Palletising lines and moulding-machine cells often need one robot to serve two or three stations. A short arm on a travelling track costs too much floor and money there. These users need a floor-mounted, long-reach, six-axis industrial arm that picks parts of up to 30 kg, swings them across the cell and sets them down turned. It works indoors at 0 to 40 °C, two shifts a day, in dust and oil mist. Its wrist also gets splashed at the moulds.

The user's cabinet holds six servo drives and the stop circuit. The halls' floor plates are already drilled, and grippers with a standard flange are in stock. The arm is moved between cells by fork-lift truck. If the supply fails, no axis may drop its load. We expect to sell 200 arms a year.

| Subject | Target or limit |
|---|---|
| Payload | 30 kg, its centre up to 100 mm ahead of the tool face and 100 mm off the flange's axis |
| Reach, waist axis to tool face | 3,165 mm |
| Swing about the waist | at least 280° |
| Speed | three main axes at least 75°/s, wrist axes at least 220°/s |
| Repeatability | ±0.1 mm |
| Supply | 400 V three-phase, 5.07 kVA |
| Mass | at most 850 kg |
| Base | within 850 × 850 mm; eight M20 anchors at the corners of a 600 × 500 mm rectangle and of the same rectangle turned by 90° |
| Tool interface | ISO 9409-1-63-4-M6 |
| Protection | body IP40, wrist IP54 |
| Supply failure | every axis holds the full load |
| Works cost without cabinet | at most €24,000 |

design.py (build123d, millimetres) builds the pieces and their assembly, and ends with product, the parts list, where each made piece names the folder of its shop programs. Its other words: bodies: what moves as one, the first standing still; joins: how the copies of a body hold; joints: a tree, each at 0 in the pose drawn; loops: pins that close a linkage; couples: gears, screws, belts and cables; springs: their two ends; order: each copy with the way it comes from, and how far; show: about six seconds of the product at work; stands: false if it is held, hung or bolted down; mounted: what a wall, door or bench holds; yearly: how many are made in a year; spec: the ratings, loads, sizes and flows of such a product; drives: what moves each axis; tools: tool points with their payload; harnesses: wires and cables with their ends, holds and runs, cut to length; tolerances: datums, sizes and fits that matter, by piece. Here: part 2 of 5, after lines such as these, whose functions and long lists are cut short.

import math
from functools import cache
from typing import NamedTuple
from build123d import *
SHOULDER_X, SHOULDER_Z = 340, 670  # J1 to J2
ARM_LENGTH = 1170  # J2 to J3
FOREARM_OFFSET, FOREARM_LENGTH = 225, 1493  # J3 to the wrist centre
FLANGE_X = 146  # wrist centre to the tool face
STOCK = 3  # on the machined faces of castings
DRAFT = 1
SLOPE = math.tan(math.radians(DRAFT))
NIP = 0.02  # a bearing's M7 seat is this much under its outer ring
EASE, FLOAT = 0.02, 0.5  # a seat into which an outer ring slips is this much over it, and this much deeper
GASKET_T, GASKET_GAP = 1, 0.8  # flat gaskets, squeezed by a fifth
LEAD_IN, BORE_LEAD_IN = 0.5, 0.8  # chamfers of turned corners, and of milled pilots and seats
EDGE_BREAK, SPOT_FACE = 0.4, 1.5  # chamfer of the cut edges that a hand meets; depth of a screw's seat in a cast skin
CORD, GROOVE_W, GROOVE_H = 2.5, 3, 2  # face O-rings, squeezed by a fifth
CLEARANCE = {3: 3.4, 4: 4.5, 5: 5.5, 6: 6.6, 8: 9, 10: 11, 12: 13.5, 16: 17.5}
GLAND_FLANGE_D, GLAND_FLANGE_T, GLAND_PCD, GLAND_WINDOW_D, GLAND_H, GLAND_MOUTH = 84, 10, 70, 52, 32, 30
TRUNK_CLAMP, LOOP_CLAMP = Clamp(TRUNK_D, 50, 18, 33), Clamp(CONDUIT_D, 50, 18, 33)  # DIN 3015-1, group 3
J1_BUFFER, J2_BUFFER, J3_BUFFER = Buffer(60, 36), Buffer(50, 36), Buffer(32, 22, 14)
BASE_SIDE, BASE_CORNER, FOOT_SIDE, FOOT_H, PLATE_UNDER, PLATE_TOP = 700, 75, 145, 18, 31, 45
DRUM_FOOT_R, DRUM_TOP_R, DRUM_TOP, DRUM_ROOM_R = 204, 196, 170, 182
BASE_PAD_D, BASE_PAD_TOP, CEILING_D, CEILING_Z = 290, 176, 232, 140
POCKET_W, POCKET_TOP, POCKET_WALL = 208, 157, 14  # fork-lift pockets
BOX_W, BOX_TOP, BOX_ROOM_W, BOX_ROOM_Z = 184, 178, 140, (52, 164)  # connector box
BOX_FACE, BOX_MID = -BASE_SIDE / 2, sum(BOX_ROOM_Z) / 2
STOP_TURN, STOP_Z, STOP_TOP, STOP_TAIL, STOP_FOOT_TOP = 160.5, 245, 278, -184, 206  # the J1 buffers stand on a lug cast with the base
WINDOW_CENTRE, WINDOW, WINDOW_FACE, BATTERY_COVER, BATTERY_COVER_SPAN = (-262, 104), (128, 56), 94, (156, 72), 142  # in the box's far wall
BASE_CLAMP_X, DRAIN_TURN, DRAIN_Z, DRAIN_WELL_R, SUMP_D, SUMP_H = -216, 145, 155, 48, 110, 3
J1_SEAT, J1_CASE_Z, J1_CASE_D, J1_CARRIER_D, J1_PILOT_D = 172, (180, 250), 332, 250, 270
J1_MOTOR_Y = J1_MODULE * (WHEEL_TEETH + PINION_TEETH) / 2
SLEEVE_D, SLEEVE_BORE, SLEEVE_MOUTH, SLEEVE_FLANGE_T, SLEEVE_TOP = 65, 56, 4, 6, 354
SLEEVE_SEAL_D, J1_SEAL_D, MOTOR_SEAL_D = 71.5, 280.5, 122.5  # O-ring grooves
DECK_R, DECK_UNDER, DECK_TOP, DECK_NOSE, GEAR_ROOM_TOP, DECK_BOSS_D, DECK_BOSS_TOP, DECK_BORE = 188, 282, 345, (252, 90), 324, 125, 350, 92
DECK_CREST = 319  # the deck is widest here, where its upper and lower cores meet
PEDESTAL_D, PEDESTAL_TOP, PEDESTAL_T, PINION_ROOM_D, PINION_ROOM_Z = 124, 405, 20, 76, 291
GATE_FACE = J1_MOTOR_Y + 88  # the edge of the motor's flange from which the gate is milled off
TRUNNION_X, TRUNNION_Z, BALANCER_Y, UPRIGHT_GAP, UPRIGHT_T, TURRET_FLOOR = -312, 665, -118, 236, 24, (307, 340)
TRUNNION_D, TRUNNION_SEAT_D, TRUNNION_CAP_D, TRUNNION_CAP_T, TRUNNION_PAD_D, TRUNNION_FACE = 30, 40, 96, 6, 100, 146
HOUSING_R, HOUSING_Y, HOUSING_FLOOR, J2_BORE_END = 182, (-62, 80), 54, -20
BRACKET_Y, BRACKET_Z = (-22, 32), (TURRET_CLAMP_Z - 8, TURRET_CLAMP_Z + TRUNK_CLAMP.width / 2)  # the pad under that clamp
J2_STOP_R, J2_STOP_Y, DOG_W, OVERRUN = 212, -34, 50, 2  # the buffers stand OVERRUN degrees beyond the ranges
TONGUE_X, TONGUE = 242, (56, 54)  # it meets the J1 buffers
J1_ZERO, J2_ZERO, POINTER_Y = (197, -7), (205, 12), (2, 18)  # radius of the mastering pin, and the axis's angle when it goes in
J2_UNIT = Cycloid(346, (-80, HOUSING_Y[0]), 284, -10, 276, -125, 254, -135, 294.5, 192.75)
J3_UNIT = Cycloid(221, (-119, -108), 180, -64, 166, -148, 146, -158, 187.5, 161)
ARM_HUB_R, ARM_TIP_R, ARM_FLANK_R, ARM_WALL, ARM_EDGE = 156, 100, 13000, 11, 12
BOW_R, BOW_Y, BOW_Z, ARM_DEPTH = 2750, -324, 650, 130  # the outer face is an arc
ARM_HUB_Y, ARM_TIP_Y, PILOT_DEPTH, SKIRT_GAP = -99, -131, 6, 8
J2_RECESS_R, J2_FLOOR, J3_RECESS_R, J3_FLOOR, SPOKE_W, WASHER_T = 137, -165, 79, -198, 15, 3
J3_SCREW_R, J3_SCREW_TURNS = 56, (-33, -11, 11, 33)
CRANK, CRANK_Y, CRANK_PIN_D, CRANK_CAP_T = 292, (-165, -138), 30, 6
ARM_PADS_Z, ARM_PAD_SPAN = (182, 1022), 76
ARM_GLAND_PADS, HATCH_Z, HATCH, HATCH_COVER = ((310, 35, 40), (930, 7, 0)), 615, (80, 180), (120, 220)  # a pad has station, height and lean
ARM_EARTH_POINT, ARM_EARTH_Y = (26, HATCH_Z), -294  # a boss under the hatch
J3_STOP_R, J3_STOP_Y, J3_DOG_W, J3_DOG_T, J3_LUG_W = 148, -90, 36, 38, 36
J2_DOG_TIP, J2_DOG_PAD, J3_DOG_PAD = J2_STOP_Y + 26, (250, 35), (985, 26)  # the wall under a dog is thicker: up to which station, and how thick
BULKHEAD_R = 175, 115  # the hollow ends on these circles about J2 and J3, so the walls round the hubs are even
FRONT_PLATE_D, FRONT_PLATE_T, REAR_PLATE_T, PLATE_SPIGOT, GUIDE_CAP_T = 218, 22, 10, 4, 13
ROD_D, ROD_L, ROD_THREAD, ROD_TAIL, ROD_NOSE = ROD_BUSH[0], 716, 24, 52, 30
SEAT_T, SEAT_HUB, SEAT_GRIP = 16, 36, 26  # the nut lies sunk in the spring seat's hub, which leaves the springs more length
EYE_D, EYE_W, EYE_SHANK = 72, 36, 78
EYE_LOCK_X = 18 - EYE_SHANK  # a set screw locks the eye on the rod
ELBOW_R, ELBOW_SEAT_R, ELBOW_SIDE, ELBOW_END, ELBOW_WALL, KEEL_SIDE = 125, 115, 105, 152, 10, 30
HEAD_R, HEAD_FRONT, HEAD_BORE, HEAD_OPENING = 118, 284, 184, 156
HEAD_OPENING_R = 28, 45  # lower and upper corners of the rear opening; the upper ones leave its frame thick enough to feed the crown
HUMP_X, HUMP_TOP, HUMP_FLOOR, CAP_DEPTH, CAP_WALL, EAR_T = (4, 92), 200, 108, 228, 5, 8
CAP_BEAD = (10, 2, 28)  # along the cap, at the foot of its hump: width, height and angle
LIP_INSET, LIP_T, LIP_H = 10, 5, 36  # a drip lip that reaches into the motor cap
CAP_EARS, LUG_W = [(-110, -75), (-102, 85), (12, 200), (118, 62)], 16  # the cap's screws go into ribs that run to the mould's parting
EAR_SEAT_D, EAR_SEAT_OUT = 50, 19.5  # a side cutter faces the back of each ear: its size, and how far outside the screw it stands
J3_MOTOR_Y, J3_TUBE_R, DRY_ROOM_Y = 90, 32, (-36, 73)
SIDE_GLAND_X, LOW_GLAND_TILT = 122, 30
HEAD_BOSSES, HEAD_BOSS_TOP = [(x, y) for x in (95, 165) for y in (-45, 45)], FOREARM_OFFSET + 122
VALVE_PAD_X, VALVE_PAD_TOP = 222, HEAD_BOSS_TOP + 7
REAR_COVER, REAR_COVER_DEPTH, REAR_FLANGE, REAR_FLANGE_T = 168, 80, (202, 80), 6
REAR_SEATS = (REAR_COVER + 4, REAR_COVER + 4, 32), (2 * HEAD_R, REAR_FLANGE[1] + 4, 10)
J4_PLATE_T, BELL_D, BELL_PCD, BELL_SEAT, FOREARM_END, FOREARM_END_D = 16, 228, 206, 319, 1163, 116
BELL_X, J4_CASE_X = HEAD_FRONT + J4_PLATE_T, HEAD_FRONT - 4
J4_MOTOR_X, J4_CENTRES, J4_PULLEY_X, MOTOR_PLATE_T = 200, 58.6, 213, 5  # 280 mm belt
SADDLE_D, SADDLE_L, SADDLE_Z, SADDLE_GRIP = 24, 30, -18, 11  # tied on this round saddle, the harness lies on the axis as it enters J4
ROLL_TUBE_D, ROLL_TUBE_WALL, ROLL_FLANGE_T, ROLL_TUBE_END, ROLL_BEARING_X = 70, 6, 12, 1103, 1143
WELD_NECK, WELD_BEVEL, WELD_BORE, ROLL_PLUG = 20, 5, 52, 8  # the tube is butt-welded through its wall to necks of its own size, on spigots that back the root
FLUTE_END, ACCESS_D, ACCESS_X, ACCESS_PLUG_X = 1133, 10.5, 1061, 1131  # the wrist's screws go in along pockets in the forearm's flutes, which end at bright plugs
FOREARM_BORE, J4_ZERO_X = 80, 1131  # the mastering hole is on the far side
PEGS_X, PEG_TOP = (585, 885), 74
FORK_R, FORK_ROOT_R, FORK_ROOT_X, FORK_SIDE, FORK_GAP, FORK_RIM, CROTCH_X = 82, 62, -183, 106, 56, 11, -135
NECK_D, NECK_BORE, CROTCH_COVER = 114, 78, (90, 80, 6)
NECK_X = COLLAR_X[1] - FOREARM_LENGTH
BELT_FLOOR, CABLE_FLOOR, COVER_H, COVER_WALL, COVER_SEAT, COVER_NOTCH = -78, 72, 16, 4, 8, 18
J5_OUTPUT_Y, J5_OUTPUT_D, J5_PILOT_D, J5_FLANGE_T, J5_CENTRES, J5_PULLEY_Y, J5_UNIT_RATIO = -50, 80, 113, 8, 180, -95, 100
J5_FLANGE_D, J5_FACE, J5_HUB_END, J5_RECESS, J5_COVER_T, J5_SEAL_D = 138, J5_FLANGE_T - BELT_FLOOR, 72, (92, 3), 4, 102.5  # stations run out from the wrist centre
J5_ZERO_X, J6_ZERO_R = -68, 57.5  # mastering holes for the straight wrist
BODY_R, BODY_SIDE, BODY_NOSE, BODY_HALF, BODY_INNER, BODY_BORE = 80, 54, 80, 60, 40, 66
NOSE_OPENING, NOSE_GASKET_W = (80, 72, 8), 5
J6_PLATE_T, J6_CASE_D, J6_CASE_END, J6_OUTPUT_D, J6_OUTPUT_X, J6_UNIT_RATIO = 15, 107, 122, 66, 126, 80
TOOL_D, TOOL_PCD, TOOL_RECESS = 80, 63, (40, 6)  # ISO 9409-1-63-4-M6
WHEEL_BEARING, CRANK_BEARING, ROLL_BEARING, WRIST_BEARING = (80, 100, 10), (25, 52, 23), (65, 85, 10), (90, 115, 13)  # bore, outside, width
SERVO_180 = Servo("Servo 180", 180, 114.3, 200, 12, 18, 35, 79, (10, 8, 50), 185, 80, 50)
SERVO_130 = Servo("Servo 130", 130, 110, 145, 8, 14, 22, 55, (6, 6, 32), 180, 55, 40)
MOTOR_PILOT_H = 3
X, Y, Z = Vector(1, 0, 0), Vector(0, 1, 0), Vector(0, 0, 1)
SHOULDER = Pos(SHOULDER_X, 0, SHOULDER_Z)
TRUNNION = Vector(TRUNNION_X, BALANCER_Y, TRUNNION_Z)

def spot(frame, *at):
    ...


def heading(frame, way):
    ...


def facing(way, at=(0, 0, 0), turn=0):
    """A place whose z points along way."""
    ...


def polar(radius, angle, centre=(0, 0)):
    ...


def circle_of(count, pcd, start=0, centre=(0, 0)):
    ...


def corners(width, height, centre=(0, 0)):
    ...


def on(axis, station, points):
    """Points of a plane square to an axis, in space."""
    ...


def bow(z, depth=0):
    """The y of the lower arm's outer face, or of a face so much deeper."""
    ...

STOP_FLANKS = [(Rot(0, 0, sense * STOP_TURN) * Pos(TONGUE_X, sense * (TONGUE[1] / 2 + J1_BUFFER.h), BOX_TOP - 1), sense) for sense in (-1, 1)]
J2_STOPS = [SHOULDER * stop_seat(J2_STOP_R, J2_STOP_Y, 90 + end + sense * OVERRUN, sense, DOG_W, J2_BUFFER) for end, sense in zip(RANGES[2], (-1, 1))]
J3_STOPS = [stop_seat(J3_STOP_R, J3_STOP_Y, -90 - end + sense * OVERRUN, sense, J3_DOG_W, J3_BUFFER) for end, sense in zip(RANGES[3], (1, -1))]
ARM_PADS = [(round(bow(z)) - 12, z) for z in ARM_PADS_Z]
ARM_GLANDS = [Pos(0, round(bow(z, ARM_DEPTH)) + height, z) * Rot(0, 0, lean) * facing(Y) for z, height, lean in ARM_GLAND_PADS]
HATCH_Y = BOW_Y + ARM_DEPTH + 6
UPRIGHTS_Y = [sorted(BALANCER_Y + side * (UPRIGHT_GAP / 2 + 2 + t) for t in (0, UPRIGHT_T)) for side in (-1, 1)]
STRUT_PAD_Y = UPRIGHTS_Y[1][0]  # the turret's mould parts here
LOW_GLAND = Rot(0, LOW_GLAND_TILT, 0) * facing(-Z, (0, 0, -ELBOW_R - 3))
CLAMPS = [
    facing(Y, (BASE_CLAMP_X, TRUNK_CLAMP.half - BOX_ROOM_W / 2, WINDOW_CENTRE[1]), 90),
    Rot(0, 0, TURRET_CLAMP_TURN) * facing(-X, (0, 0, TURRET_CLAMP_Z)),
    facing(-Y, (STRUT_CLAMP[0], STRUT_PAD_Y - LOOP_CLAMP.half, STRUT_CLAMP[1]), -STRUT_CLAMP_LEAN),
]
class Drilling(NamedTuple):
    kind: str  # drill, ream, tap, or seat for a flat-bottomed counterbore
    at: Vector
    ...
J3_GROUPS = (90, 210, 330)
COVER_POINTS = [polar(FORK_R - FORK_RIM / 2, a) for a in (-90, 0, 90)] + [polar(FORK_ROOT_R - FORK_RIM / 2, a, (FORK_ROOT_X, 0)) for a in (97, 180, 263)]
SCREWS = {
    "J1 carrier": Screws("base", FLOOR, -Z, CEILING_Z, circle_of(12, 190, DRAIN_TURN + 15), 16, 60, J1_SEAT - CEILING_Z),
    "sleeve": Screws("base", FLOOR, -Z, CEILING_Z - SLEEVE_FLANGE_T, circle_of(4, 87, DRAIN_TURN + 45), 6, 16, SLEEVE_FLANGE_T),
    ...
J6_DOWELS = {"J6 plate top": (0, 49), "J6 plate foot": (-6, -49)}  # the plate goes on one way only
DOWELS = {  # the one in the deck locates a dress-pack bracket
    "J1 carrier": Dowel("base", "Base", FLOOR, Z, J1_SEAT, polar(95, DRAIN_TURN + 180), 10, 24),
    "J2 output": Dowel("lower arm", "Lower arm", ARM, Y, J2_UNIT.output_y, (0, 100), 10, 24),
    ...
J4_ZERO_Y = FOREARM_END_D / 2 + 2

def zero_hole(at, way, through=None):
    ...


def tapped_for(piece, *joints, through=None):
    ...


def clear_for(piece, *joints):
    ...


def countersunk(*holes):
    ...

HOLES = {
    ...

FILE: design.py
    "rear_plate": [
        *clear_for("rear_plate", "rear plate"),
        Drilling("tap", Z * (PLATE_SPIGOT + REAR_PLATE_T), -Z, 10, PLATE_SPIGOT + REAR_PLATE_T),  # the vent; a jack screw in it unloads the crank pin
    ],
    "guide_cap": clear_for("guide_cap", "guide cap"),
    "spring_seat": [Drilling("drill", at, Z, 9, SEAT_T + SEAT_HUB) for at in on(Z, 0, circle_of(2, 88))],  # air passes the seat
    "rod_eye": [Drilling("tap", Vector(-EYE_SHANK, 0, EYE_W / 2), X, ROD_THREAD, ROD_NOSE + 5, True), Drilling("tap", Vector(EYE_LOCK_X, ROD_D / 2 + 1, EYE_W / 2), -Y, 8, 10)],
    "gland_flange": [Drilling("drill", at, Z, CLEARANCE[5], GLAND_FLANGE_T) for at in on(Z, 0, SCREWS["gland 1"].points)],
    "j4_plate": [
        *SCREWS["bell"].clear("j4_plate", BELL_SEAT - BELL_X),
        *SCREWS["J4 plate"].seats("j4_plate", 11, 7),
        DOWELS["J4 plate"].easy("j4_plate"),
        DOWELS["bell"].tight("j4_plate"),
        *tapped_for("j4_plate", "J4 case"),
        *(Drilling("tap", at, Z, 8, J4_PLATE_T + 8) for at in on(Z, 0, SCREWS["J4 motor plate"].points)),
    ],
    "motor_pillar": [Drilling("tap", Vector(), Z, 6, 13, True)],
    "j4_motor_plate": tapped_for("j4_motor_plate", "J4 motor", "tie saddle", through=MOTOR_PLATE_T),
    "tie_saddle": SCREWS["tie saddle"].seats("tie_saddle", 8, SADDLE_L - SADDLE_GRIP),
    "roll_flange": [*clear_for("roll_flange", "J4 output"), DOWELS["J4 output"].tight("roll_flange")],
    "roll_stub": [*tapped_for("roll_stub", "collar to shaft"), DOWELS["collar to shaft"].tight("roll_stub"), zero_hole((ROLL_TUBE_D / 2, 0, J4_ZERO_X - ROLL_TUBE_END + ROLL_PLUG), -X)],
    "collar": [*SCREWS["collar to fork"].seats("collar", 11, 7), *clear_for("collar", "collar to shaft"), *(DOWELS[joint].easy("collar") for joint in ("collar to shaft", "collar to fork"))],
    "crotch_cover": clear_for("crotch_cover", "crotch cover"),
    "j5_motor_plate": tapped_for("j5_motor_plate", "J5 motor", through=MOTOR_PLATE_T),
    "j5_input_cover": SCREWS["J5 case"].clear("j5_input_cover", depth=J5_COVER_T),
    "wrist_trunnion": [*clear_for("wrist_trunnion", "wrist trunnion"), *tapped_for("wrist_trunnion", "cable drum")],
    "cable_drum": clear_for("cable_drum", "cable drum"),
    "j6_plate": [
        *SCREWS["J6 plate"].seats("j6_plate", 11, 6, EDGE_BREAK),
        *tapped_for("j6_plate", "J6 motor", "J6 case"),
        *(DOWELS[joint].easy("j6_plate", through=J6_PLATE_T) for joint in J6_DOWELS),
        Drilling("ream", Vector(0, J6_ZERO_R, J6_PLATE_T), -Z, 4, 8, True),  # a gauge joins this hole to the flange's
    ],
    "tool_flange": [
        *SCREWS["tool flange"].seats("tool_flange", 10, FLANGE_X - J6_OUTPUT_X - 12, EDGE_BREAK),
        *countersunk(*(Drilling("tap", at, -Z, 6, 12, True) for at in on(Z, FLANGE_X - J6_OUTPUT_X + 3, circle_of(4, TOOL_PCD, 45)))),
        *countersunk(Drilling("ream", Vector(0, TOOL_PCD / 2, FLANGE_X - J6_OUTPUT_X + 3), -Z, 6, 8, True)),
        DOWELS["tool flange"].tight("tool_flange"),
    ],
}
RIMS = {  # machined faces whose outline is broken: the way each looks, and a point at its edge
    "base": {
        **{f"foot {k + 1}": (-Z, at) for k, at in enumerate(on(Z, 0, corners(BASE_SIDE, BASE_SIDE)))},
        "pad": (Z, (BASE_PAD_D / 2, 0, BASE_PAD_TOP)),
    },
    "turret": {
        "J1 seat": (-Z, (J1_CASE_D / 2, 0, DECK_UNDER)),
        "J1 motor seat": (Z, (SERVO_180.square / 2, J1_MOTOR_Y, PEDESTAL_TOP)),
        "J2 seat": (-Y, spot(SHOULDER, HOUSING_R, HOUSING_Y[0], 0)),
        "J2 motor seat": (Y, spot(SHOULDER, HOUSING_R, HOUSING_Y[1], 0)),
        **{f"{name} trunnion pad": (Y * side, TRUNNION + Y * side * TRUNNION_FACE) for name, side in (("near", -1), ("far", 1))},
    },
    "lower_arm": {"hatch pad": (Y, (0, HATCH_Y, HATCH_Z)), "crank pad": (-Y, (-CRANK, CRANK_Y[0], 0))},
    "elbow_housing": {
        "J4 seat": (X, (HEAD_FRONT, BELL_D / 2, FOREARM_OFFSET)),
        "gland pad": (-Y, (SIDE_GLAND_X, J3_UNIT.flange_y[1], FOREARM_OFFSET)),
    },
    "forearm": {"bell": (-X, (BELL_X, BELL_D / 2, 0)), "wrist end": (X, (FOREARM_END, FOREARM_END_D / 2, 0))},
    "j6_plate": {"reducer side": (Z, (BODY_SIDE, 0, J6_PLATE_T)), "motor side": (-Z, (BODY_SIDE, 0, 0))},
}


# ---- Features
def outline(*points):
    """A polygon; a third number rounds that corner."""
    with BuildSketch() as sketch:
        area = sum(a[0] * b[1] - a[1] * b[0] for a, b in zip(points, points[1:] + points[:1]))
        Polygon(*[p[:2] for p in (points if area > 0 else points[::-1])], align=None)
        for u, v, radius in (p for p in points if len(p) == 3):
            fillet(sketch.vertices().sort_by_distance((u, v, 0))[0], radius)
    return sketch.sketch


def oblong(width, height, radius, centre=(0, 0)):
    with BuildSketch() as sketch:
        with Locations(centre):
            RectangleRounded(width, height, radius) if radius else Rectangle(width, height)
    return sketch.sketch


def disc(d, *centres):
    with BuildSketch() as sketch:
        with Locations(*(centres or [(0, 0)])):
            Circle(d / 2)
    return sketch.sketch


def prism(sketch, axis, start, end, draft=0, rounds=(0, 0)):
    """A sketch extruded along an axis from start to end, with draft, its rims rounded at start and end."""
    plane = Plane.YZ.offset(start) if axis.X else Plane.XZ.offset(-start) if axis.Y else Plane.XY.offset(start)
    with BuildPart() as part:
        extrude(plane * sketch, amount=abs(end - start), dir=axis * math.copysign(1, end - start))
        if draft:
            walls = [face for face in part.faces() if abs(face.normal_at().dot(axis)) < 0.5]
            add(part.solid().draft(walls, Plane(axis * start, z_dir=axis * (end - start)), draft), mode=Mode.REPLACE)
        for station, radius in zip((start, end), rounds):
            if radius:
                fillet([edge for edge in part.edges() if abs((edge @ 0.5).dot(axis) - station) < 0.01], radius)
    return part.part


def parted(sketch, start, end, parting=0, rounds=0, draft=DRAFT):
    """A sketch extruded across the robot, with draft both ways from the mould's parting."""
    near, far = (prism(sketch, Y, parting, face, draft, (0, rounds)) for face in (start, end))
    return near + far


def rod(d, axis, start, end, *centres):
    return prism(disc(d, *centres), axis, start, end)


def spun(section, axis=Z, centre=(0, 0)):
    """A half section of (radius, station) revolved about an axis."""
    with BuildPart() as part:
        revolve(Plane.XZ * (section if isinstance(section, Sketch) else outline(*section)), Axis.Z)
    return facing(axis, on(axis, 0, [centre])[0]) * part.part


def tube(outside, inside, start, end, axis=Z, centre=(0, 0)):
    return spun([(inside / 2, start), (outside / 2, start), (outside / 2, end), (inside / 2, end)], axis, centre)


def pilot_bore(d, axis, mouth, end, centre=(0, 0)):
    """A locating bore with a lead-in at its mouth."""
    return spun([(0, mouth), (d / 2 + BORE_LEAD_IN, mouth), (d / 2, mouth + math.copysign(BORE_LEAD_IN, end - mouth)), (d / 2, end), (0, end)], axis, centre)


def seal_groove(d, axis, face, sense, centre=(0, 0), section=(GROOVE_W, GROOVE_H)):
    return tube(d + section[0], d - section[0], face, face + sense * section[1], axis, centre)


def cut(*tools):
    for tool in tools:
        add(tool, mode=Mode.SUBTRACT)


def drill(holes):
    """Cuts the holes: threads at their major diameter, blind ones with the drill's point."""
    for seats in (True, False):
        tools = []
        for hole in (h for h in holes if (h.kind == "seat") == seats):
            d, depth = hole.core()
            full = depth if hole.kind == "ream" else hole.depth
            foot = [(d / 2, full), (d / 2, depth), (0, depth + 0.3 * d)] if hole.blind else [(0, full)]
            mouth = dict.fromkeys([(hole.d / 2 + hole.sunk, 0), (hole.d / 2, hole.sunk)])
            tools.append(facing(hole.way, hole.at) * spun([(0, 0), *mouth, (hole.d / 2, full), *foot]))
        if tools:
            add(tools, mode=Mode.SUBTRACT)


def rim(shape, out, near):
    """The outline of the flat face that looks along out, level with a point and next to it."""
    level = [face for face in shape.faces().filter_by(GeomType.PLANE) if face.normal_at().dot(out) > 0.9999 and abs((face.center() - near).dot(out)) < 0.01]
    return min((face.outer_wire() for face in level), key=lambda wire: wire.distance_to(near))


def break_rims(part, rims):
    for out, near in rims.values():
        first, *others = rim(part, out, near).edges()
        if others:
            chamfer([first, *others], EDGE_BREAK)
        else:
            inner, outer = first.radius - EDGE_BREAK, first.radius + EDGE_BREAK
            cut(facing(out, first.arc_center) * spun([(inner, 0), (outer, 0), (outer, inner - outer)]))


def blend(part, body, radius):
    """Adds a body to a casting, with a fillet where the two meet."""
    before = part.part
    add(body)
    fillet(new_edges(before, body, combined=part.part), radius)


# ---- Castings: the body as the pattern gives it, the rooms that cores leave, then the machining
def base_drum():
    slope = (DRUM_FOOT_R + 20, PLATE_TOP), (DRUM_FOOT_R, PLATE_TOP, 12), (DRUM_TOP_R, DRUM_TOP, 12)
    return spun([(0, FOOT_H + 2), (DRUM_FOOT_R + 20, FOOT_H + 2), *slope, (BASE_PAD_D / 2 + 2, DRUM_TOP), (BASE_PAD_D / 2, BASE_PAD_TOP + STOCK), (0, BASE_PAD_TOP + STOCK)])


@cache
def base_body():
    half = BASE_SIDE / 2
    with BuildPart() as part:
        add(prism(oblong(BASE_SIDE, BASE_SIDE, BASE_CORNER), Z, PLATE_UNDER, PLATE_TOP, 2, (0, 4)))
        add(prism(oblong(BASE_SIDE, BASE_SIDE, BASE_CORNER), Z, PLATE_UNDER, FOOT_H, 2))
        foot = outline((half, half, BASE_CORNER), (half - FOOT_SIDE, half, 8), (half - FOOT_SIDE, half - FOOT_SIDE, 30), (half, half - FOOT_SIDE, 8))
        with PolarLocations(0, 4):
            add(prism(foot, Z, PLATE_UNDER, -STOCK, 2))
        add(base_drum())
        with BuildPart(mode=Mode.PRIVATE) as rib:
            add(prism(oblong(160, 22, 0, (255, 0)), Z, PLATE_TOP - 5, DRUM_TOP, DRAFT))
            add(prism(outline((170, 30), (335, 30), (335, 50), (300, 56, 60), (196, 148), (170, 148)), Y, -20, 20), mode=Mode.INTERSECT)
            fillet([e for e in rib.edges() if abs((e @ 0.5).Y) > 5 and 200 < (e @ 0.5).X < 334 and (e @ 0.5).Z > PLATE_TOP], 4)
        for turn in range(45, 360, 90):
            blend(part, Rot(0, 0, turn) * rib.part, 4)
        with BuildPart():  # fork-lift pockets
            add(prism(oblong(POCKET_W, BASE_SIDE - 11, 7), Z, PLATE_TOP - 10, POCKET_TOP, DRAFT, (0, 4)))
            cut(prism(oblong(BASE_SIDE - 14 - 2 * POCKET_WALL, 2 * (POCKET_TOP - POCKET_WALL), 5), X, -POCKET_W, POCKET_W))
        box = outline((BOX_FACE - 2 * STOCK, -BOX_W / 2, 12), (-170, -BOX_W / 2, 12), (-170, BOX_W / 2, 12), (BOX_FACE - 2 * STOCK, BOX_W / 2, 12))
        add([prism(box, Z, PLATE_UNDER, BOX_TOP, DRAFT, (0, 5)), prism(box, Z, PLATE_UNDER, FOOT_H, 2)])
        with BuildSketch(mode=Mode.PRIVATE) as bays:  # the plate is hollow below between its rim and ribs
            Rectangle(BASE_SIDE - 36, BASE_SIDE - 36)
            Circle(DRUM_FOOT_R + 10, mode=Mode.SUBTRACT)
            with GridLocations(BASE_SIDE, BASE_SIDE, 2, 2):
                Rectangle(2 * FOOT_SIDE + 6, 2 * FOOT_SIDE + 6, mode=Mode.SUBTRACT)
            with PolarLocations(0, 2, 45, 180):
                Rectangle(2 * BASE_SIDE, 50, mode=Mode.SUBTRACT)
            fillet(bays.vertices(), 8)
        cut(*(prism(bay, Z, FOOT_H, PLATE_UNDER, 3) for bay in bays.faces()))
        heel, toe = (spot(STOP_FLANKS[1][0], end * (J1_BUFFER.d / 2 + 5), 0, 0) for end in (-1, 1))
        flank = (STOP_TAIL, heel.Y, 4), (heel.X, heel.Y), (toe.X, toe.Y, 3)
        add(prism(outline(*flank, *((x, -y, *rest) for x, y, *rest in flank[::-1])), Z, heel.Z, STOP_TOP, DRAFT))
        add(prism(oblong(110, 110, 24, (-TONGUE_X + 4, 0)), Z, heel.Z, STOP_FOOT_TOP, 20))
        add(prism(oblong(BATTERY_COVER[0] + 2, BATTERY_COVER[1] + 4, 10, WINDOW_CENTRE), Y, BOX_ROOM_W / 2, WINDOW_FACE))
    return part.part


@cache
def base_rooms():
    """The connector box, with its side window, steps down into the drum, which is open below and has a boss for the reducer's screws and a rib for its drain"""
    low, high = BOX_ROOM_Z
    with BuildPart() as room:
        ceiling = (DRUM_ROOM_R - 6, CEILING_Z + 10, 14), (CEILING_D / 2 + 4, CEILING_Z + 10), (CEILING_D / 2, CEILING_Z - STOCK), (0, CEILING_Z - STOCK)
        add(spun([(0, FOOT_H - 1), (DRUM_ROOM_R, FOOT_H - 1), *ceiling]))
        add(prism(outline((BOX_FACE - 40, low), (-150, low), (-150, 136), (-270, 142), (-292, high), (BOX_FACE - 40, high)), Y, -BOX_ROOM_W / 2, BOX_ROOM_W / 2))
        add(prism(oblong(*WINDOW, 6, WINDOW_CENTRE), Y, 0, WINDOW_FACE + 10))
        cut(Rot(0, 0, DRAIN_TURN) * prism(oblong(100, 32, 0, (150, 0)), Z, CEILING_Z + 12, CEILING_Z + 1, 10))
    return [room.part]


def make_base():
    with BuildPart() as part:
        add(base_body())
        cut(*base_rooms())
        add(prism(oblong(BASE_SIDE + 10, BASE_SIDE + 10, 0, (5, 0)), Z, 0, STOP_TOP + 1), mode=Mode.INTERSECT)  # feet and connector face
        cut(rod(BASE_PAD_D + 10, Z, BASE_PAD_TOP, BASE_PAD_TOP + 5), pilot_bore(J1_CARRIER_D, Z, BASE_PAD_TOP, J1_SEAT), rod(SUMP_D, Z, J1_SEAT - SUMP_H, J1_SEAT))
        cut(rod(CEILING_D + 6, Z, CEILING_Z - 5, CEILING_Z), pilot_bore(SLEEVE_D, Z, CEILING_Z, J1_SEAT), seal_groove(SLEEVE_SEAL_D, Z, CEILING_Z, 1))
        break_rims(part, RIMS["base"])
        drill(HOLES["base"])
    return part.part


J2_CENTRE, TRUNNION_CENTRE, PEDESTAL_CENTRE = (SHOULDER_X, SHOULDER_Z), (TRUNNION_X, TRUNNION_Z), (0, J1_MOTOR_Y)


def stop_lug(seat, reach, tip, depth, root, edge):
    """A gusseted lug under a buffer's seat, running back into the housing; it is drawn toward the arm, from root behind the buffer to edge before it."""
    side, top = math.copysign(1, heading(seat, Y).Y), root * SLOPE
    section = outline((-reach, top), (tip, top, 3), (tip, -28, 8), (-reach, -depth))
    return seat * Rot(-side * DRAFT, 0, 0) * prism(section, Y, side * root, -side * edge, DRAFT, (0, 1.5))


def upright_outline():
    return outline((-250, 303, 16), (-44, 303), (-218, 721, 24), (-384, 721, 58), (-250, 366, 60))


@cache
def turret_body():
    near, far = HOUSING_Y
    nose_x, nose_y = DECK_NOSE
    with BuildPart() as part:
        add(spun([(0, DECK_UNDER - STOCK), (J1_CASE_D / 2, DECK_UNDER - STOCK), (J1_CASE_D / 2 + 2, DECK_UNDER + 3), (DECK_R - 1, DECK_UNDER + 3, 4), (DECK_R, DECK_CREST + 5, 6), (172, 326, 6), (170, DECK_TOP, 6), (0, DECK_TOP)]))
        add(prism(outline((62, -158), (nose_x, -nose_y, 14), (nose_x, nose_y, 14), (62, 158)), Z, DECK_CREST - 5, DECK_TOP, DRAFT, (5, 5)))
        add(prism(oblong(*TONGUE, 8, (TONGUE_X, 0)), Z, 335, 214, DRAFT, (4, 4)))
        add(prism(outline((-22, 278), (22, 278), (60, 322), (-60, 322)), X, TONGUE_X - 20, nose_x - 6, rounds=(3, 3)))  # the tongue flares into the deck
        blend(part, parted(outline((143, 330), (215, 330), (447, 524), J2_CENTRE, (164, 640), (143, 560, 100)), near + 2, far - 3, STRUT_PAD_Y, 5), 4)  # neck
        for face, floor in ((near, near + 60), (far, far - 60)):
            for pocket in (((176, 378, 12), (222, 378, 12), (222, 500, 6), (176, 550, 6)), ((240, 402, 12), (284, 420, 12), (284, 480, 6), (240, 495, 6)), ((302, 430, 6), (362, 478, 4), (302, 478, 6))):
                cut(prism(outline(*pocket), Y, face, floor, 1.5))
        add(spun([(0, near - STOCK), (HOUSING_R - 1, near - STOCK), (HOUSING_R + 0.5, STRUT_PAD_Y), (HOUSING_R - 1, far - 2, 12), (132, far - 2), (130, far + STOCK), (0, far + STOCK)], Y, J2_CENTRE))
        add(prism(outline((270, 820), (320, 830), (296, 900, 9)), Y, *POINTER_Y, DRAFT, (0, 3)))  # zero pointer
        add([stop_lug(seat, 100, J2_BUFFER.d / 2 + 4, 74, STRUT_PAD_Y - J2_STOP_Y, J2_BUFFER.d / 2 + 2) for seat in J2_STOPS])
        # Uprights, their floor and web, and the strut that takes the balancer's pull to the shoulder
        for inner, outer in (UPRIGHTS_Y[0][::-1], UPRIGHTS_Y[1]):
            add(prism(upright_outline(), Y, inner, outer, DRAFT, (0, 4)))
        under, top = TURRET_FLOOR
        add(prism(outline((-246, under, 14), (-59, under), (-58, DECK_CREST), (-66, top, 8), (-214, top, 16), (-236, 425, 8), (-260, 420, 8), (-246, 368, 40)), Y, UPRIGHTS_Y[0][1] - 6, UPRIGHTS_Y[1][0] + 6))
        add(prism(outline((-250, 640), (-60, 628, 300), (175, 628), (175, 706), (-60, 706, 300), (-250, 719)), Y, *UPRIGHTS_Y[1], DRAFT, (0, 4)))
        for side in (-1, 1):
            add(prism(disc(TRUNNION_PAD_D, TRUNNION_CENTRE), Y, BALANCER_Y + side * (UPRIGHT_GAP / 2 + 2), BALANCER_Y + side * (TRUNNION_FACE + STOCK), DRAFT))
        add([prism(disc(PEDESTAL_D, PEDESTAL_CENTRE), Z, DECK_CREST, end, DRAFT) for end in (DECK_UNDER + 1, PEDESTAL_TOP - 5)])
        add(prism(oblong(SERVO_180.square, SERVO_180.square, 18, PEDESTAL_CENTRE), Z, PEDESTAL_TOP - PEDESTAL_T, PEDESTAL_TOP + STOCK, DRAFT, (3, 0)))
        add(prism(disc(DECK_BOSS_D), Z, DECK_TOP - 1, DECK_BOSS_TOP + STOCK, 5))
        pad, (low, high) = TRUNK_CLAMP.half, BRACKET_Z
        bracket = outline((pad - 8, low), (pad - 8, high), (46, high, 10), (70, 512, 10), (150, 512), (150, 486), (50, 486, 20), (pad + 10, low, 4))  # for the harness clamp; it ducks under the crank pin's screw
        add(parted(bracket, *BRACKET_Y, STRUT_PAD_Y).split(-Plane(CLAMPS[1]).offset(-pad)))
    return part.part

@cache
def turret_rooms():
    """The J1 gear room, the pinion's shaft, and the J2 grease room."""
    near, far = HOUSING_Y
    with BuildPart() as gears:
        add(spun([(0, DECK_UNDER - 30), (J1_PILOT_D / 2 - STOCK + 1.5, DECK_UNDER - 30), (J1_PILOT_D / 2 - STOCK, GEAR_ROOM_TOP), (DECK_BORE / 2 - STOCK, GEAR_ROOM_TOP), (DECK_BORE / 2 - STOCK + 1, DECK_TOP + 20), (0, DECK_TOP + 20)]))
        add(Pos(0, 0, DECK_BOSS_TOP) * spun([(0, -6), (DECK_BORE / 2 - 5, -6), (DECK_BORE / 2 + 5, 4), (0, 4)]))  # lead-in for the seal cap
    pinion = prism(disc(PINION_ROOM_D, PEDESTAL_CENTRE), Z, PINION_ROOM_Z, PEDESTAL_TOP + 20, -DRAFT, (2, 0))
    bore, pilot = J2_UNIT.pilot_d / 2, SERVO_180.pilot_d / 2 - STOCK
    section = [(0, near - 30), (bore - STOCK - 1.5, near - 30), (bore - STOCK, J2_BORE_END), (bore + 18, J2_BORE_END, 8), (bore + 16.5, HOUSING_FLOOR, 15), (pilot, HOUSING_FLOOR), (pilot - 1, far + 30), (0, far + 30)]
    with BuildPart() as grease:
        add(spun(section, Y, J2_CENTRE))
        cut(*(prism(disc(32, at), Y, HOUSING_FLOOR, HOUSING_FLOOR - 8, 5) for at in circle_of(4, SERVO_180.pcd, 45, J2_CENTRE)))  # bosses keep the motor's threads blind
    return [gears.part, pinion, grease.part]


def make_turret():
    near, far = HOUSING_Y
    with BuildPart() as part:
        add(turret_body())
        cut(*turret_rooms())
        cut(rod(J1_CASE_D + 10, Z, DECK_UNDER - 5, DECK_UNDER), pilot_bore(J1_PILOT_D, Z, DECK_UNDER, GEAR_ROOM_TOP))
        cut(pilot_bore(WHEEL_BEARING[1] + EASE, Z, GEAR_ROOM_TOP, GEAR_ROOM_TOP + WHEEL_BEARING[2] + FLOAT), rod(DECK_BORE, Z, GEAR_ROOM_TOP, DECK_BOSS_TOP), rod(DECK_BOSS_D + 1, Z, DECK_BOSS_TOP, DECK_BOSS_TOP + 5))
        cut(prism(oblong(190, 190, 0, PEDESTAL_CENTRE), Z, PEDESTAL_TOP, PEDESTAL_TOP + 5), pilot_bore(SERVO_180.pilot_d, Z, PEDESTAL_TOP, PEDESTAL_TOP - MOTOR_PILOT_H - 1, PEDESTAL_CENTRE))
        cut(prism(oblong(190, 2 * PEDESTAL_T, 0, (0, PEDESTAL_TOP)), Y, GATE_FACE, GATE_FACE + 5))
        cut(rod(2 * HOUSING_R + 4, Y, near - 5, near, J2_CENTRE), pilot_bore(J2_UNIT.pilot_d, Y, near, J2_BORE_END + 1, J2_CENTRE))
        cut(rod(270, Y, far, far + 5, J2_CENTRE), pilot_bore(SERVO_180.pilot_d, Y, far, HOUSING_FLOOR - 1, J2_CENTRE))
        cut(seal_groove(J1_SEAL_D, Z, DECK_UNDER, 1), seal_groove(MOTOR_SEAL_D, Z, PEDESTAL_TOP, -1, PEDESTAL_CENTRE), seal_groove(MOTOR_SEAL_D, Y, far, -1, J2_CENTRE))
        for side in (-1, 1):
            cut(rod(TRUNNION_PAD_D + 4, Y, BALANCER_Y + side * TRUNNION_FACE, BALANCER_Y + side * (TRUNNION_FACE + 5), TRUNNION_CENTRE))
            cut(pilot_bore(TRUNNION_SEAT_D, Y, BALANCER_Y + side * TRUNNION_FACE, BALANCER_Y, TRUNNION_CENTRE))
        break_rims(part, RIMS["turret"])
        drill(HOLES["turret"])
    return part.part


ARM_TIP_CENTRE = (0, ARM_LENGTH)


def arm_outline(inset=0):
    """The lower arm seen along its axes: two hubs and hollow flanks."""
    to_hub, to_tip = ARM_FLANK_R + ARM_HUB_R, ARM_FLANK_R + ARM_TIP_R
    height = (to_hub**2 - to_tip**2 + ARM_LENGTH**2) / 2 / ARM_LENGTH
    start, end = math.degrees(math.asin(height / to_hub)), math.degrees(math.asin((height - ARM_LENGTH) / to_tip))
    hub, tip = polar(ARM_HUB_R - inset, start), polar(ARM_TIP_R - inset, end, ARM_TIP_CENTRE)
    waist = polar(-ARM_FLANK_R - inset, (start + end) / 2, polar(to_hub, start))
    with BuildSketch() as sketch:
        with BuildLine():
            for side in (-1, 1):
                ThreePointArc(*[(side * x, z) for x, z in (hub, waist, tip)])
            ThreePointArc(hub, (0, inset - ARM_HUB_R), (-hub[0], hub[1]))
            ThreePointArc(tip, (0, ARM_LENGTH + ARM_TIP_R - inset), (-tip[0], tip[1]))
        make_face()
    return sketch.sketch


def bowed(outer, inner):
    """All that lies between two depths under the lower arm's outer face."""
    ends = (-260, BOW_Z, ARM_LENGTH + 200)
    with BuildSketch() as sketch:
        with BuildLine():
            for depth in (outer, inner):
                ThreePointArc(*[(bow(z, depth), z) for z in ends])
            for z in ends[::2]:
                Line((bow(z, outer), z), (bow(z, inner), z))
        make_face()
    return prism(sketch.sketch, X, -400, 400)


def hub_recess(radius, floor, centre, first, boss_d, boss_h):
    """The recess over a reducer's screws, less its three spokes and centre boss."""
    with BuildSketch() as plan:
        Circle(radius)
        with PolarLocations(radius / 2, 3, first):
            Rectangle(radius + 4, SPOKE_W, mode=Mode.SUBTRACT)
        Circle(boss_d / 2, mode=Mode.SUBTRACT)
        fillet(plan.vertices(), 6)
    top = floor - boss_h
    with BuildPart() as part:
        for bay in plan.faces():
            add(prism(Pos(*centre) * bay, Y, floor, BOW_Y, -DRAFT))
        add(spun([(0, top + 16), (boss_d / 2 - 12, top + 16), (boss_d / 2 - 10, top), (boss_d / 2 + 8, top), (radius - 9, top - 22), (radius - 2, top - 50), (radius + 1, BOW_Y), (0, BOW_Y)], Y, centre))
    return part.part


def stop_dog(z, thickness, width, root_width, flare_y, tip_y):
    """A dog that meets the buffers; it widens toward the arm, so that it bears the drive's peak torque"""
    half = (root_width / 2, bow(z, ARM_DEPTH - 8)), (width / 2, flare_y), (width / 2, tip_y, 6)
    return prism(outline(*half, *((-x, *rest) for x, *rest in half[::-1])), Z, z - thickness / 2, z + thickness / 2, rounds=(4, 4))


@cache
def arm_body():
    with BuildPart() as part:
        add(prism(arm_outline(), Y, ARM_HUB_Y + 60, BOW_Y - 5, DRAFT))
        add(bowed(0, ARM_DEPTH), mode=Mode.INTERSECT)
        fillet([edge for edge in part.edges() if abs((edge % 0.5).Y) < 0.9], ARM_EDGE)
        cut(prism(oblong(400, 500, 0), Y, ARM_HUB_Y, 0))
        add(prism(disc(2 * ARM_HUB_R - 8), Y, ARM_HUB_Y, J2_FLOOR - 10, DRAFT))
        add(prism(disc(2 * ARM_TIP_R - 8, ARM_TIP_CENTRE), Y, ARM_TIP_Y, J3_FLOOR, DRAFT))
        add(prism(outline((-110, 108), (-CRANK - 84, 0, 32), (-110, -108)), Y, CRANK_Y[1], CRANK_Y[0] + 2, 2, (0, 4)))
        add(prism(disc(56, (-CRANK, 0)), Y, CRANK_Y[0] + 3, CRANK_Y[0] - STOCK, 2))
        with BuildSketch(mode=Mode.PRIVATE) as lens:  # the long flute in the outer face
            with BuildLine():
                keel = ThreePointArc((bow(215) - 54, 215), (bow(590) - 42, 590), (bow(965) - 54, 965))
                Line(keel @ 0, keel @ 1)
            make_face()
        path = Plane.YZ * lens.sketch.edges().filter_by(GeomType.CIRCLE)[0]
        sweep(Plane(path @ 0, x_dir=X, z_dir=path % 0) * disc(104), path, mode=Mode.SUBTRACT)
        for y, z in ARM_PADS:  # for dress-pack clamps
            with BuildSketch(mode=Mode.PRIVATE) as pad:
                Rectangle(ARM_PAD_SPAN, 22)
                with GridLocations(ARM_PAD_SPAN, 0, 2, 1):
                    Circle(17)
                fillet([v for v in pad.vertices() if abs(v.Y) > 1], 20)
            blend(part, prism(Pos(0, z) * pad.sketch, Y, y + 18, y, 4, (0, 2)), 5)
        for pad in ARM_GLANDS:
            add(pad * rod(GLAND_FLANGE_D + 4, Z, -110, 0) & bowed(ARM_DEPTH - 4, 300))
        add(prism(oblong(HATCH_COVER[0] + 4, HATCH_COVER[1] + 4, 42, (0, HATCH_Z)), Y, HATCH_Y - 15, HATCH_Y + STOCK))
        add([stop_dog(J2_STOP_R + 1, J2_BUFFER.d, DOG_W, 110, -66, J2_DOG_TIP), stop_dog(ARM_LENGTH - J3_STOP_R, J3_DOG_T, J3_DOG_W, 54, -112, J3_STOP_Y + 18)])
        cut(hub_recess(J2_RECESS_R, J2_FLOOR - SPOT_FACE, (0, 0), 90, 62, 34), hub_recess(J3_RECESS_R, J3_FLOOR - SPOT_FACE, ARM_TIP_CENTRE, 30, 40, 30))
    return part.part


@cache
def arm_rooms():
    """The hollow between the hubs with its three windows, and the skirts round the reducers."""
    with BuildPart() as room:
        add(prism(arm_outline(ARM_WALL + 3), Y, ARM_HUB_Y, BOW_Y))
        add(bowed(ARM_WALL + 4, ARM_DEPTH - ARM_WALL), mode=Mode.INTERSECT)
        cut(*(rod(2 * radius, Y, 0, BOW_Y, centre) for radius, centre in zip(BULKHEAD_R, ((0, 0), ARM_TIP_CENTRE))))
        fillet(room.edges(), 8)
        for (station, wall), end in ((J2_DOG_PAD, 0), (J3_DOG_PAD, ARM_LENGTH)):
            cut(bowed(ARM_DEPTH - wall, ARM_DEPTH) & prism(oblong(400, 800, 0), Z, station, end))
        cut(prism(disc(26, ARM_EARTH_POINT), Y, BOW_Y, ARM_EARTH_Y, 5))
        for pad in ARM_GLANDS:
            add(pad * rod(GLAND_WINDOW_D, Z, -95, 20))
        add(prism(oblong(*HATCH, 30, (0, HATCH_Z)), Y, HATCH_Y - 40, HATCH_Y + 20))
    skirts = [rod(unit.nose_d + SKIRT_GAP, Y, unit.output_y + PILOT_DEPTH, ARM_HUB_Y + 1, centre) + rod(unit.output_d - 2 * STOCK, Y, unit.output_y + STOCK, ARM_HUB_Y, centre) for unit, centre in ((J2_UNIT, (0, 0)), (J3_UNIT, ARM_TIP_CENTRE))]
    return [room.part, *skirts]


def washer_outline(width, turn=0):
    with BuildSketch() as sketch:
        with BuildLine(mode=Mode.PRIVATE):
            arc = CenterArc((0, 0), J3_SCREW_R, turn + J3_SCREW_TURNS[0], J3_SCREW_TURNS[-1] - J3_SCREW_TURNS[0])
        SlotArc(arc, width)
    return sketch.sketch


def make_lower_arm():
    with BuildPart() as part:
        add(arm_body())
        cut(*arm_rooms())
        cut(*(pilot_bore(unit.output_d, Y, unit.output_y + PILOT_DEPTH, unit.output_y, centre) for unit, centre in ((J2_UNIT, (0, 0)), (J3_UNIT, ARM_TIP_CENTRE))))
        cut(*(prism(Pos(*ARM_TIP_CENTRE) * washer_outline(26, group), Y, J3_FLOOR, J3_FLOOR - 2) for group in J3_GROUPS))
        cut(rod(60, Y, CRANK_Y[0] - 5, CRANK_Y[0], (-CRANK, 0)), pilot_bore(CRANK_PIN_D, Y, *CRANK_Y, (-CRANK, 0)))
        cut(prism(oblong(140, 240, 0, (0, HATCH_Z)), Y, HATCH_Y, HATCH_Y + 5))
        break_rims(part, RIMS["lower_arm"])
        drill(HOLES["lower_arm"])
    return part.part


HEAD_CENTRE, SIDE_GLAND_CENTRE = (0, FOREARM_OFFSET), (SIDE_GLAND_X, FOREARM_OFFSET)


def drum_outline(inset=0):
    """The J3 motor's drum with the hump over its plugs."""
    with BuildSketch() as sketch:
        Circle(ELBOW_R - inset)
        add(outline((HUMP_X[0] + inset, 0), (HUMP_X[1] - inset, 0), (HUMP_X[1] - inset, HUMP_TOP - inset, 36 - inset), (HUMP_X[0] + inset, HUMP_TOP - inset, 36 - inset)))
        fillet([v for v in sketch.vertices() if 50 < v.Y < ELBOW_R - inset], 20 + inset)
    return sketch.sketch


def keel_outline(inset=0):
    return outline((0, 0), (0, inset - 122), (150, inset - 106, 200), (250 - inset, inset - 30, 90), (254 - inset, 170), (3 * inset, 170))


@cache
def elbow_body():
    face, drawn = J3_UNIT.flange_y[1], HEAD_R * SLOPE
    with BuildPart() as part:
        bead = (HEAD_R, 214, 6), (HEAD_R + 7, 222, 5), (HEAD_R + 7, 236, 5), (BELL_D / 2, 246, 6)
        add(spun([(0, -2 * STOCK), (HEAD_R, -2 * STOCK, 8), *bead, (BELL_D / 2, HEAD_FRONT + 2 * STOCK), (0, HEAD_FRONT + 2 * STOCK)], X, HEAD_CENTRE))
        add(parted(oblong(HEAD_FRONT + 2 * (STOCK + drawn), 300, 0, (HEAD_FRONT / 2, FOREARM_OFFSET)), -140, 140), mode=Mode.INTERSECT)  # draft on both ends
        for side in (-1, 1):  # flat cheeks
            cut(prism(outline((-20, side * ELBOW_SIDE), (180, side * ELBOW_SIDE, 120), (290, side * 140), (-20, side * 140)), Z, 100, 400))
        for boss in HEAD_BOSSES:
            blend(part, prism(disc(24, boss), Z, HEAD_BOSS_TOP - 32, HEAD_BOSS_TOP, 5, (0, 2)), 4)
        with BuildPart() as drum:
            add(spun([(0, face - STOCK), (ELBOW_SEAT_R, face - STOCK), (ELBOW_SEAT_R + 1, -72, 40), (ELBOW_R - 1, -54, 30), (ELBOW_R + 1, 0), (ELBOW_R - 2, ELBOW_END), (0, ELBOW_END)], Y))
            neck = outline((0, 0), (-92, 48, 18), (6, 136, 40), (6, FOREARM_OFFSET - 10), (147, FOREARM_OFFSET - 10), (119, 130, 60), (95, 20, 18))
            blend(drum, parted(neck, 3 - ELBOW_SIDE, ELBOW_SIDE - 3, rounds=14), 5)
        add(parted(keel_outline(), -KEEL_SIDE, KEEL_SIDE, rounds=9))
        add(prism(drum_outline(-2), Y, 0, ELBOW_END + STOCK, DRAFT))
        add(prism(drum_outline(LIP_INSET), Y, ELBOW_END + STOCK, ELBOW_END + LIP_H, DRAFT))
        for x, z in CAP_EARS:
            rib = Pos(x, z) * Rot(0, 0, math.degrees(math.atan2(z, x))) * oblong(2 * LUG_W, LUG_W, 7, (-LUG_W / 2, 0))
            add(prism(rib, Y, ELBOW_END + STOCK, 0, -DRAFT))
        add(prism(oblong(40, 110, 14, (VALVE_PAD_X, 0)), Z, HEAD_BOSS_TOP - 32, VALVE_PAD_TOP, 5, (0, 6)))
        add(prism(disc(GLAND_FLANGE_D + 4, SIDE_GLAND_CENTRE), Y, face - STOCK, -80, -DRAFT))
        add(LOW_GLAND * rod(GLAND_FLANGE_D + 2, Z, -30, 0))
        add([stop_lug(seat, 78, 22, 60, J3_LUG_W / 2, J3_LUG_W / 2) for seat in J3_STOPS])
    return part.part


@cache
def elbow_rooms():
    """The dry room for J4 and the cables, the J3 motor's room, and the J3 grease room with the input gear's tube."""
    face, inner, wall = J3_UNIT.flange_y[1], HEAD_R - ELBOW_WALL, ELBOW_SIDE - ELBOW_WALL - 5
    half, mouth = HEAD_OPENING / 2, HEAD_BORE / 2 - STOCK
    with BuildPart() as dry:
        add(spun([(0, 18), (inner, 20, 8), (inner, 236), (mouth, 256), (mouth, HEAD_FRONT + 50), (0, HEAD_FRONT + 50)], X, HEAD_CENTRE))
        window = [(side * y, FOREARM_OFFSET + side * z, *rest) for side, r in zip((-1, 1), HEAD_OPENING_R) for y, z, *rest in ((half, half, r), (0, half + 1.5), (-half, half, r))]
        add(prism(outline(*window), X, -50, 30))
        add(parted(oblong(HEAD_FRONT + 90, 300, 0, (HEAD_FRONT / 2, FOREARM_OFFSET)), -wall, wall), mode=Mode.INTERSECT)
        add([parted(outline((0, 0), (-90, 47), (19, 138), (19, 200), (125, 200), (106, 130), (92, 40)), *DRY_ROOM_Y), parted(disc(2 * (ELBOW_R - ELBOW_WALL) + 2), *DRY_ROOM_Y)])
        add(prism(outline((19, 114, 6), (19, 200), (125, 200), (106, 130), (96, 66, 6), (62, 98, 40)), Y, 0, -wall, DRAFT))
        add(parted(keel_outline(ELBOW_WALL), ELBOW_WALL - KEEL_SIDE, KEEL_SIDE - ELBOW_WALL))
        add(parted(oblong(18, 40, 7, (VALVE_PAD_X, VALVE_PAD_TOP - ELBOW_WALL - 20)), -43, 43, rounds=4))  # the valve pad is cored out to an even wall
        cut(parted(disc(2 * (J3_TUBE_R + ELBOW_WALL) + 2), -40, J3_MOTOR_Y, draft=-DRAFT), LOW_GLAND * prism(oblong(140, 140, 0), Z, -21, 0))
        add(LOW_GLAND * rod(GLAND_WINDOW_D, Z, -40, 10))
        add(prism(disc(GLAND_WINDOW_D + 2, SIDE_GLAND_CENTRE), Y, -60, face - 30, DRAFT))
        add(prism(oblong(48, 56, 14, (45, 142)), Y, 40, 120, DRAFT))  # way for the J3 motor's cables
    with BuildPart() as bay:
        add([prism(drum_outline(LIP_INSET + LIP_T), Y, ELBOW_END + LIP_H, end, DRAFT) for end in (HUMP_FLOOR, ELBOW_END + LIP_H + 40)])
        add(prism(disc(2 * (ELBOW_R - LIP_INSET - LIP_T) - 4), Y, HUMP_FLOOR, J3_MOTOR_Y + STOCK, DRAFT))
    bore = J3_UNIT.pilot_d / 2 - STOCK
    grease = spun([(0, face - 40), (bore - 1, face - 40), (bore, face - STOCK), (bore - 1.5, -46, 3), (J3_TUBE_R + 2.5, -46, 8), (J3_TUBE_R, J3_MOTOR_Y + 20), (0, J3_MOTOR_Y + 20)], Y)
    return [dry.part, bay.part, grease]


def make_elbow_housing():
    face = J3_UNIT.flange_y[1]
    with BuildPart() as part:
        add(elbow_body())
        cut(*elbow_rooms())
        cut(rod(2 * ELBOW_SEAT_R + 4, Y, face - 5, face), pilot_bore(J3_UNIT.pilot_d, Y, face, J3_UNIT.back_y + 2), rod(GLAND_FLANGE_D + 6, Y, face - 5, face, SIDE_GLAND_CENTRE))
        cut(prism(disc(500), Y, ELBOW_END, ELBOW_END + 5) - prism(drum_outline(LIP_INSET), Y, ELBOW_END, ELBOW_END + LIP_H))
        cut(rod(190, Y, J3_MOTOR_Y, J3_MOTOR_Y + 5), pilot_bore(SERVO_130.pilot_d, Y, J3_MOTOR_Y, J3_MOTOR_Y - MOTOR_PILOT_H - 1))
        cut(seal_groove(MOTOR_SEAL_D, Y, J3_MOTOR_Y, -1))
        cut(rod(240, X, HEAD_FRONT, HEAD_FRONT + 2 * STOCK, HEAD_CENTRE), pilot_bore(HEAD_BORE, X, HEAD_FRONT, 250, HEAD_CENTRE))
        cut(*(prism(oblong(*seat, HEAD_CENTRE), X, -2 * STOCK, 0) for seat in REAR_SEATS))
        break_rims(part, RIMS["elbow_housing"])
        drill(HOLES["elbow_housing"])
    return part.part


EAR_SEATS = [polar(EAR_SEAT_OUT, math.degrees(math.atan2(z, x)), (x, z)) for x, z in CAP_EARS]


def motor_cap_room():
    return prism(drum_outline(1 + CAP_WALL), Y, -STOCK, CAP_DEPTH - CAP_WALL, DRAFT, (0, 26 - CAP_WALL))


@cache
def motor_cap_body():
    with BuildPart() as part:
        add(prism(drum_outline(1), Y, -STOCK, CAP_DEPTH, DRAFT, (0, 26)))
        for ear in CAP_EARS:
            add(prism(disc(24, ear), Y, -STOCK, EAR_T, 2, (0, 4)))
        width, height, angle = CAP_BEAD
        add(Rot(0, -angle, 0) * Pos(ELBOW_R - 1 + height - width / 2, 0, 0) * Rot(0, 0, DRAFT) * prism(disc(width), Y, 0, CAP_DEPTH - 26, 0.2, (0, 3)))
        cut(motor_cap_room())
    return part.part


def make_motor_cap():
    with BuildPart() as part:
        add(motor_cap_body())
        split(bisect_by=Plane.XZ, keep=Keep.BOTTOM)
        cut(rod(EAR_SEAT_D, Y, EAR_T - SPOT_FACE, EAR_T + 1, *EAR_SEATS))
        drill(HOLES["motor_cap"])
    return part.part


def rear_cover_room():
    return prism(oblong(REAR_COVER - 2 * CAP_WALL, REAR_COVER - 2 * CAP_WALL, 30 - CAP_WALL), Z, -STOCK, REAR_COVER_DEPTH - CAP_WALL, 2, (0, 12 - CAP_WALL))


@cache
def rear_cover_body():
    with BuildPart() as part:
        add(prism(oblong(REAR_COVER, REAR_COVER, 30), Z, -STOCK, REAR_COVER_DEPTH, 2, (0, 12)))
        add(prism(oblong(*REAR_FLANGE, 10), Z, -STOCK, REAR_FLANGE_T, 2))
        cut(rear_cover_room())
    return part.part


def make_rear_cover():
    with BuildPart() as part:
        add(rear_cover_body())
        split(bisect_by=Plane.XY)
        drill(HOLES["rear_cover"])
    return part.part


@cache
def forearm_body():
    end_r = FOREARM_END_D / 2
    with BuildPart() as part:
        bell = (BELL_D / 2, BELL_X - STOCK), (BELL_D / 2, 316, 10), (57, 384, 150), (48, 800, 2000), (47, FLUTE_END - 4, 8), (end_r, FLUTE_END, 3)
        add(spun([(0, BELL_X - STOCK), *bell, (end_r, FOREARM_END + STOCK), (0, FOREARM_END + STOCK)], X))
        with BuildPart(mode=Mode.PRIVATE) as rib:
            loft([Plane.YZ.offset(x) * outline((-19, crest - 15.5), (19, crest - 15.5), (0, crest + 2, 7)) for x, crest in ((810, 46), (880, 58), (1103, 58), (1153, 55))], ruled=True)
        add([Rot(45 * k, 0, 0) * rib.part for k in range(8)])
        for x in PEGS_X:
            add(spun([(0, 42), (13, 42), (7, 62, 20), (7, PEG_TOP), (0, PEG_TOP)], Z, (x, 0)))
        add(prism(disc(20, (J4_ZERO_X, 0)), Y, 44, J4_ZERO_Y, 5))
    return part.part


@cache
def forearm_rooms():
    mouth, bore = HEAD_BORE / 2 - STOCK, FOREARM_BORE / 2
    return [spun([(0, BELL_X - 70), (mouth - 2, BELL_X - 68), (mouth, BELL_X - STOCK), (mouth, 322, 15), (49, 380, 140), (bore, 800, 2000), (bore, FOREARM_END + 68), (0, FOREARM_END + 70)], X)]


def make_forearm():
    with BuildPart() as part:
        add(forearm_body())
        cut(*forearm_rooms())
        add(rod(2 * BELL_D, X, BELL_X, FOREARM_END), mode=Mode.INTERSECT)
        cut(pilot_bore(HEAD_BORE, X, BELL_X, BELL_X + 5), pilot_bore(ROLL_BEARING[1] - NIP, X, FOREARM_END, ROLL_BEARING_X - 1))
        break_rims(part, RIMS["forearm"])
        drill(HOLES["forearm"])
    return part.part


def cheek_outline(inset=0):
    lean = 90 + math.degrees(math.asin((FORK_R - FORK_ROOT_R) / -FORK_ROOT_X))
    with BuildSketch() as sketch:
        with BuildLine():
            nose = CenterArc((0, 0), FORK_R - inset, -lean, 2 * lean)
            root = CenterArc((FORK_ROOT_X, 0), FORK_ROOT_R - inset, lean, 360 - 2 * lean)
            Line(nose @ 1, root @ 0)
            Line(root @ 1, nose @ 0)
        make_face()
    return sketch.sketch


@cache
def fork_body():
    with BuildPart() as part:
        add(prism(cheek_outline(), Y, -FORK_SIDE - STOCK, FORK_SIDE + STOCK))
        blend(part, rod(NECK_D, X, NECK_X - STOCK, FORK_ROOT_X), 8)
        cut(prism(oblong(2 * FORK_GAP, 200, 0), X, CROTCH_X + STOCK, 100))
    return part.part


@cache
def fork_rooms():
    """The belt's and the cables' pockets, the motor's tunnel between them, and the neck."""
    with BuildPart() as room:
        add(prism(cheek_outline(FORK_RIM), Y, BELT_FLOOR - STOCK, -FORK_SIDE - 30))
        add(prism(cheek_outline(FORK_RIM), Y, CABLE_FLOOR, FORK_SIDE + 30, rounds=(3, 0)))
        add(prism(oblong(70, 68, 6, (-J5_CENTRES, 0)), Y, -FORK_SIDE, FORK_SIDE))
        add(prism(outline((-145, -36, 6), (-145, 36, 6), (-176, 53, 20), (-236, 48, 44), (-236, -48, 44), (-176, -53, 20)), Y, -50, FORK_SIDE - 12))
        add(rod(NECK_BORE - 2 * STOCK, X, NECK_X - 30, CROTCH_X + 30))
        add(rod(J5_PILOT_D - 2 * STOCK, Y, -FORK_SIDE, FORK_SIDE))
    return [room.part]


def make_wrist_fork():
    with BuildPart() as part:
        add(fork_body())
        cut(*fork_rooms())
        add(prism(oblong(2 * FORK_SIDE, 200, 0), X, NECK_X, 100), mode=Mode.INTERSECT)
        cut(pilot_bore(NECK_BORE, X, NECK_X, NECK_X + 5), prism(oblong(94, 200, 0), X, CROTCH_X, CROTCH_X + 5))
        cut(prism(cheek_outline(FORK_RIM), Y, BELT_FLOOR, -FORK_SIDE), pilot_bore(J5_PILOT_D, Y, BELT_FLOOR, 0))
        cut(pilot_bore(WRIST_BEARING[1] + EASE, Y, CABLE_FLOOR, CABLE_FLOOR - WRIST_BEARING[2] - FLOAT))
        drill(HOLES["wrist_fork"])
    return part.part


@cache
def wrist_body_body():
    with BuildSketch() as side:
        with BuildLine():
            lean = math.degrees(math.atan2(BODY_HALF, BODY_NOSE + STOCK) + math.acos(BODY_R / math.hypot(BODY_HALF, BODY_NOSE + STOCK)))
            drum = CenterArc((0, 0), BODY_R, lean, 360 - 2 * lean)
            FilletPolyline(drum @ 1, (BODY_NOSE + STOCK, -BODY_HALF), (BODY_NOSE + STOCK, BODY_HALF), drum @ 0, radius=5)
        make_face()
    with BuildPart() as part:
        add([prism(side.sketch, Y, 0, end, DRAFT, (0, 4)) for end in (-BODY_SIDE, BODY_SIDE - 1)])
        add(prism(disc(WRIST_BEARING[0] + 8), Y, BODY_SIDE - 2, BODY_SIDE + STOCK, 5))
    return part.part


def nose_outline(grow=0):
    """The opening through which the J6 motor goes into the wrist body."""
    width, height, radius = NOSE_OPENING
    return oblong(width + 2 * grow, height + 2 * grow, radius + grow, (3, 0))


@cache
def wrist_body_rooms():
    with BuildPart() as room:
        add(prism(nose_outline(), X, 0, BODY_NOSE + 30))
        add(prism(disc(2 * BODY_R - 20), Y, STOCK - BODY_INNER, BODY_INNER - 2, rounds=(5, 5)))
        add(rod(BODY_BORE - 2 * STOCK, Y, 0, BODY_SIDE + 30))
    return [room.part]


def make_wrist_body():
    with BuildPart() as part:
        add(wrist_body_body())
        cut(*wrist_body_rooms())
        add(prism(oblong(2 * BODY_SIDE + 10, 200, 0, (-5, 0)), X, -2 * BODY_R, BODY_NOSE), mode=Mode.INTERSECT)
        cut(pilot_bore(J5_OUTPUT_D, Y, -BODY_SIDE, J5_OUTPUT_Y), pilot_bore(BODY_BORE, Y, BODY_SIDE, -BODY_INNER))
        cut(prism(nose_outline(NOSE_GASKET_W), X, BODY_NOSE - GASKET_GAP, BODY_NOSE))
        drill(HOLES["wrist_body"])
    return part.part


def wrist_cover_room():
    boss = COVER_NOTCH / 2 + COVER_WALL
    with BuildSketch() as inside:
        add(cheek_outline(6))
        with Locations(*COVER_POINTS):
            Circle(boss, mode=Mode.SUBTRACT)
        fillet([v for v in inside.vertices() if any(abs(math.dist((v.X, v.Y), p) - boss) < 0.01 for p in COVER_POINTS)], 4)
    return prism(inside.sketch, Z, -STOCK, COVER_H - COVER_WALL, 3)


@cache
def wrist_cover_body():
    with BuildPart() as part:
        add(prism(cheek_outline(), Z, -STOCK, COVER_H, 3, (0, 3)))
        cut(wrist_cover_room(), *(prism(disc(COVER_NOTCH, point), Z, COVER_SEAT, COVER_H, -8) for point in COVER_POINTS))
    return part.part


def make_wrist_cover():
    with BuildPart() as part:
        add(wrist_cover_body())
        split(bisect_by=Plane.XY)
        drill(HOLES["wrist_cover"])
    return part.part
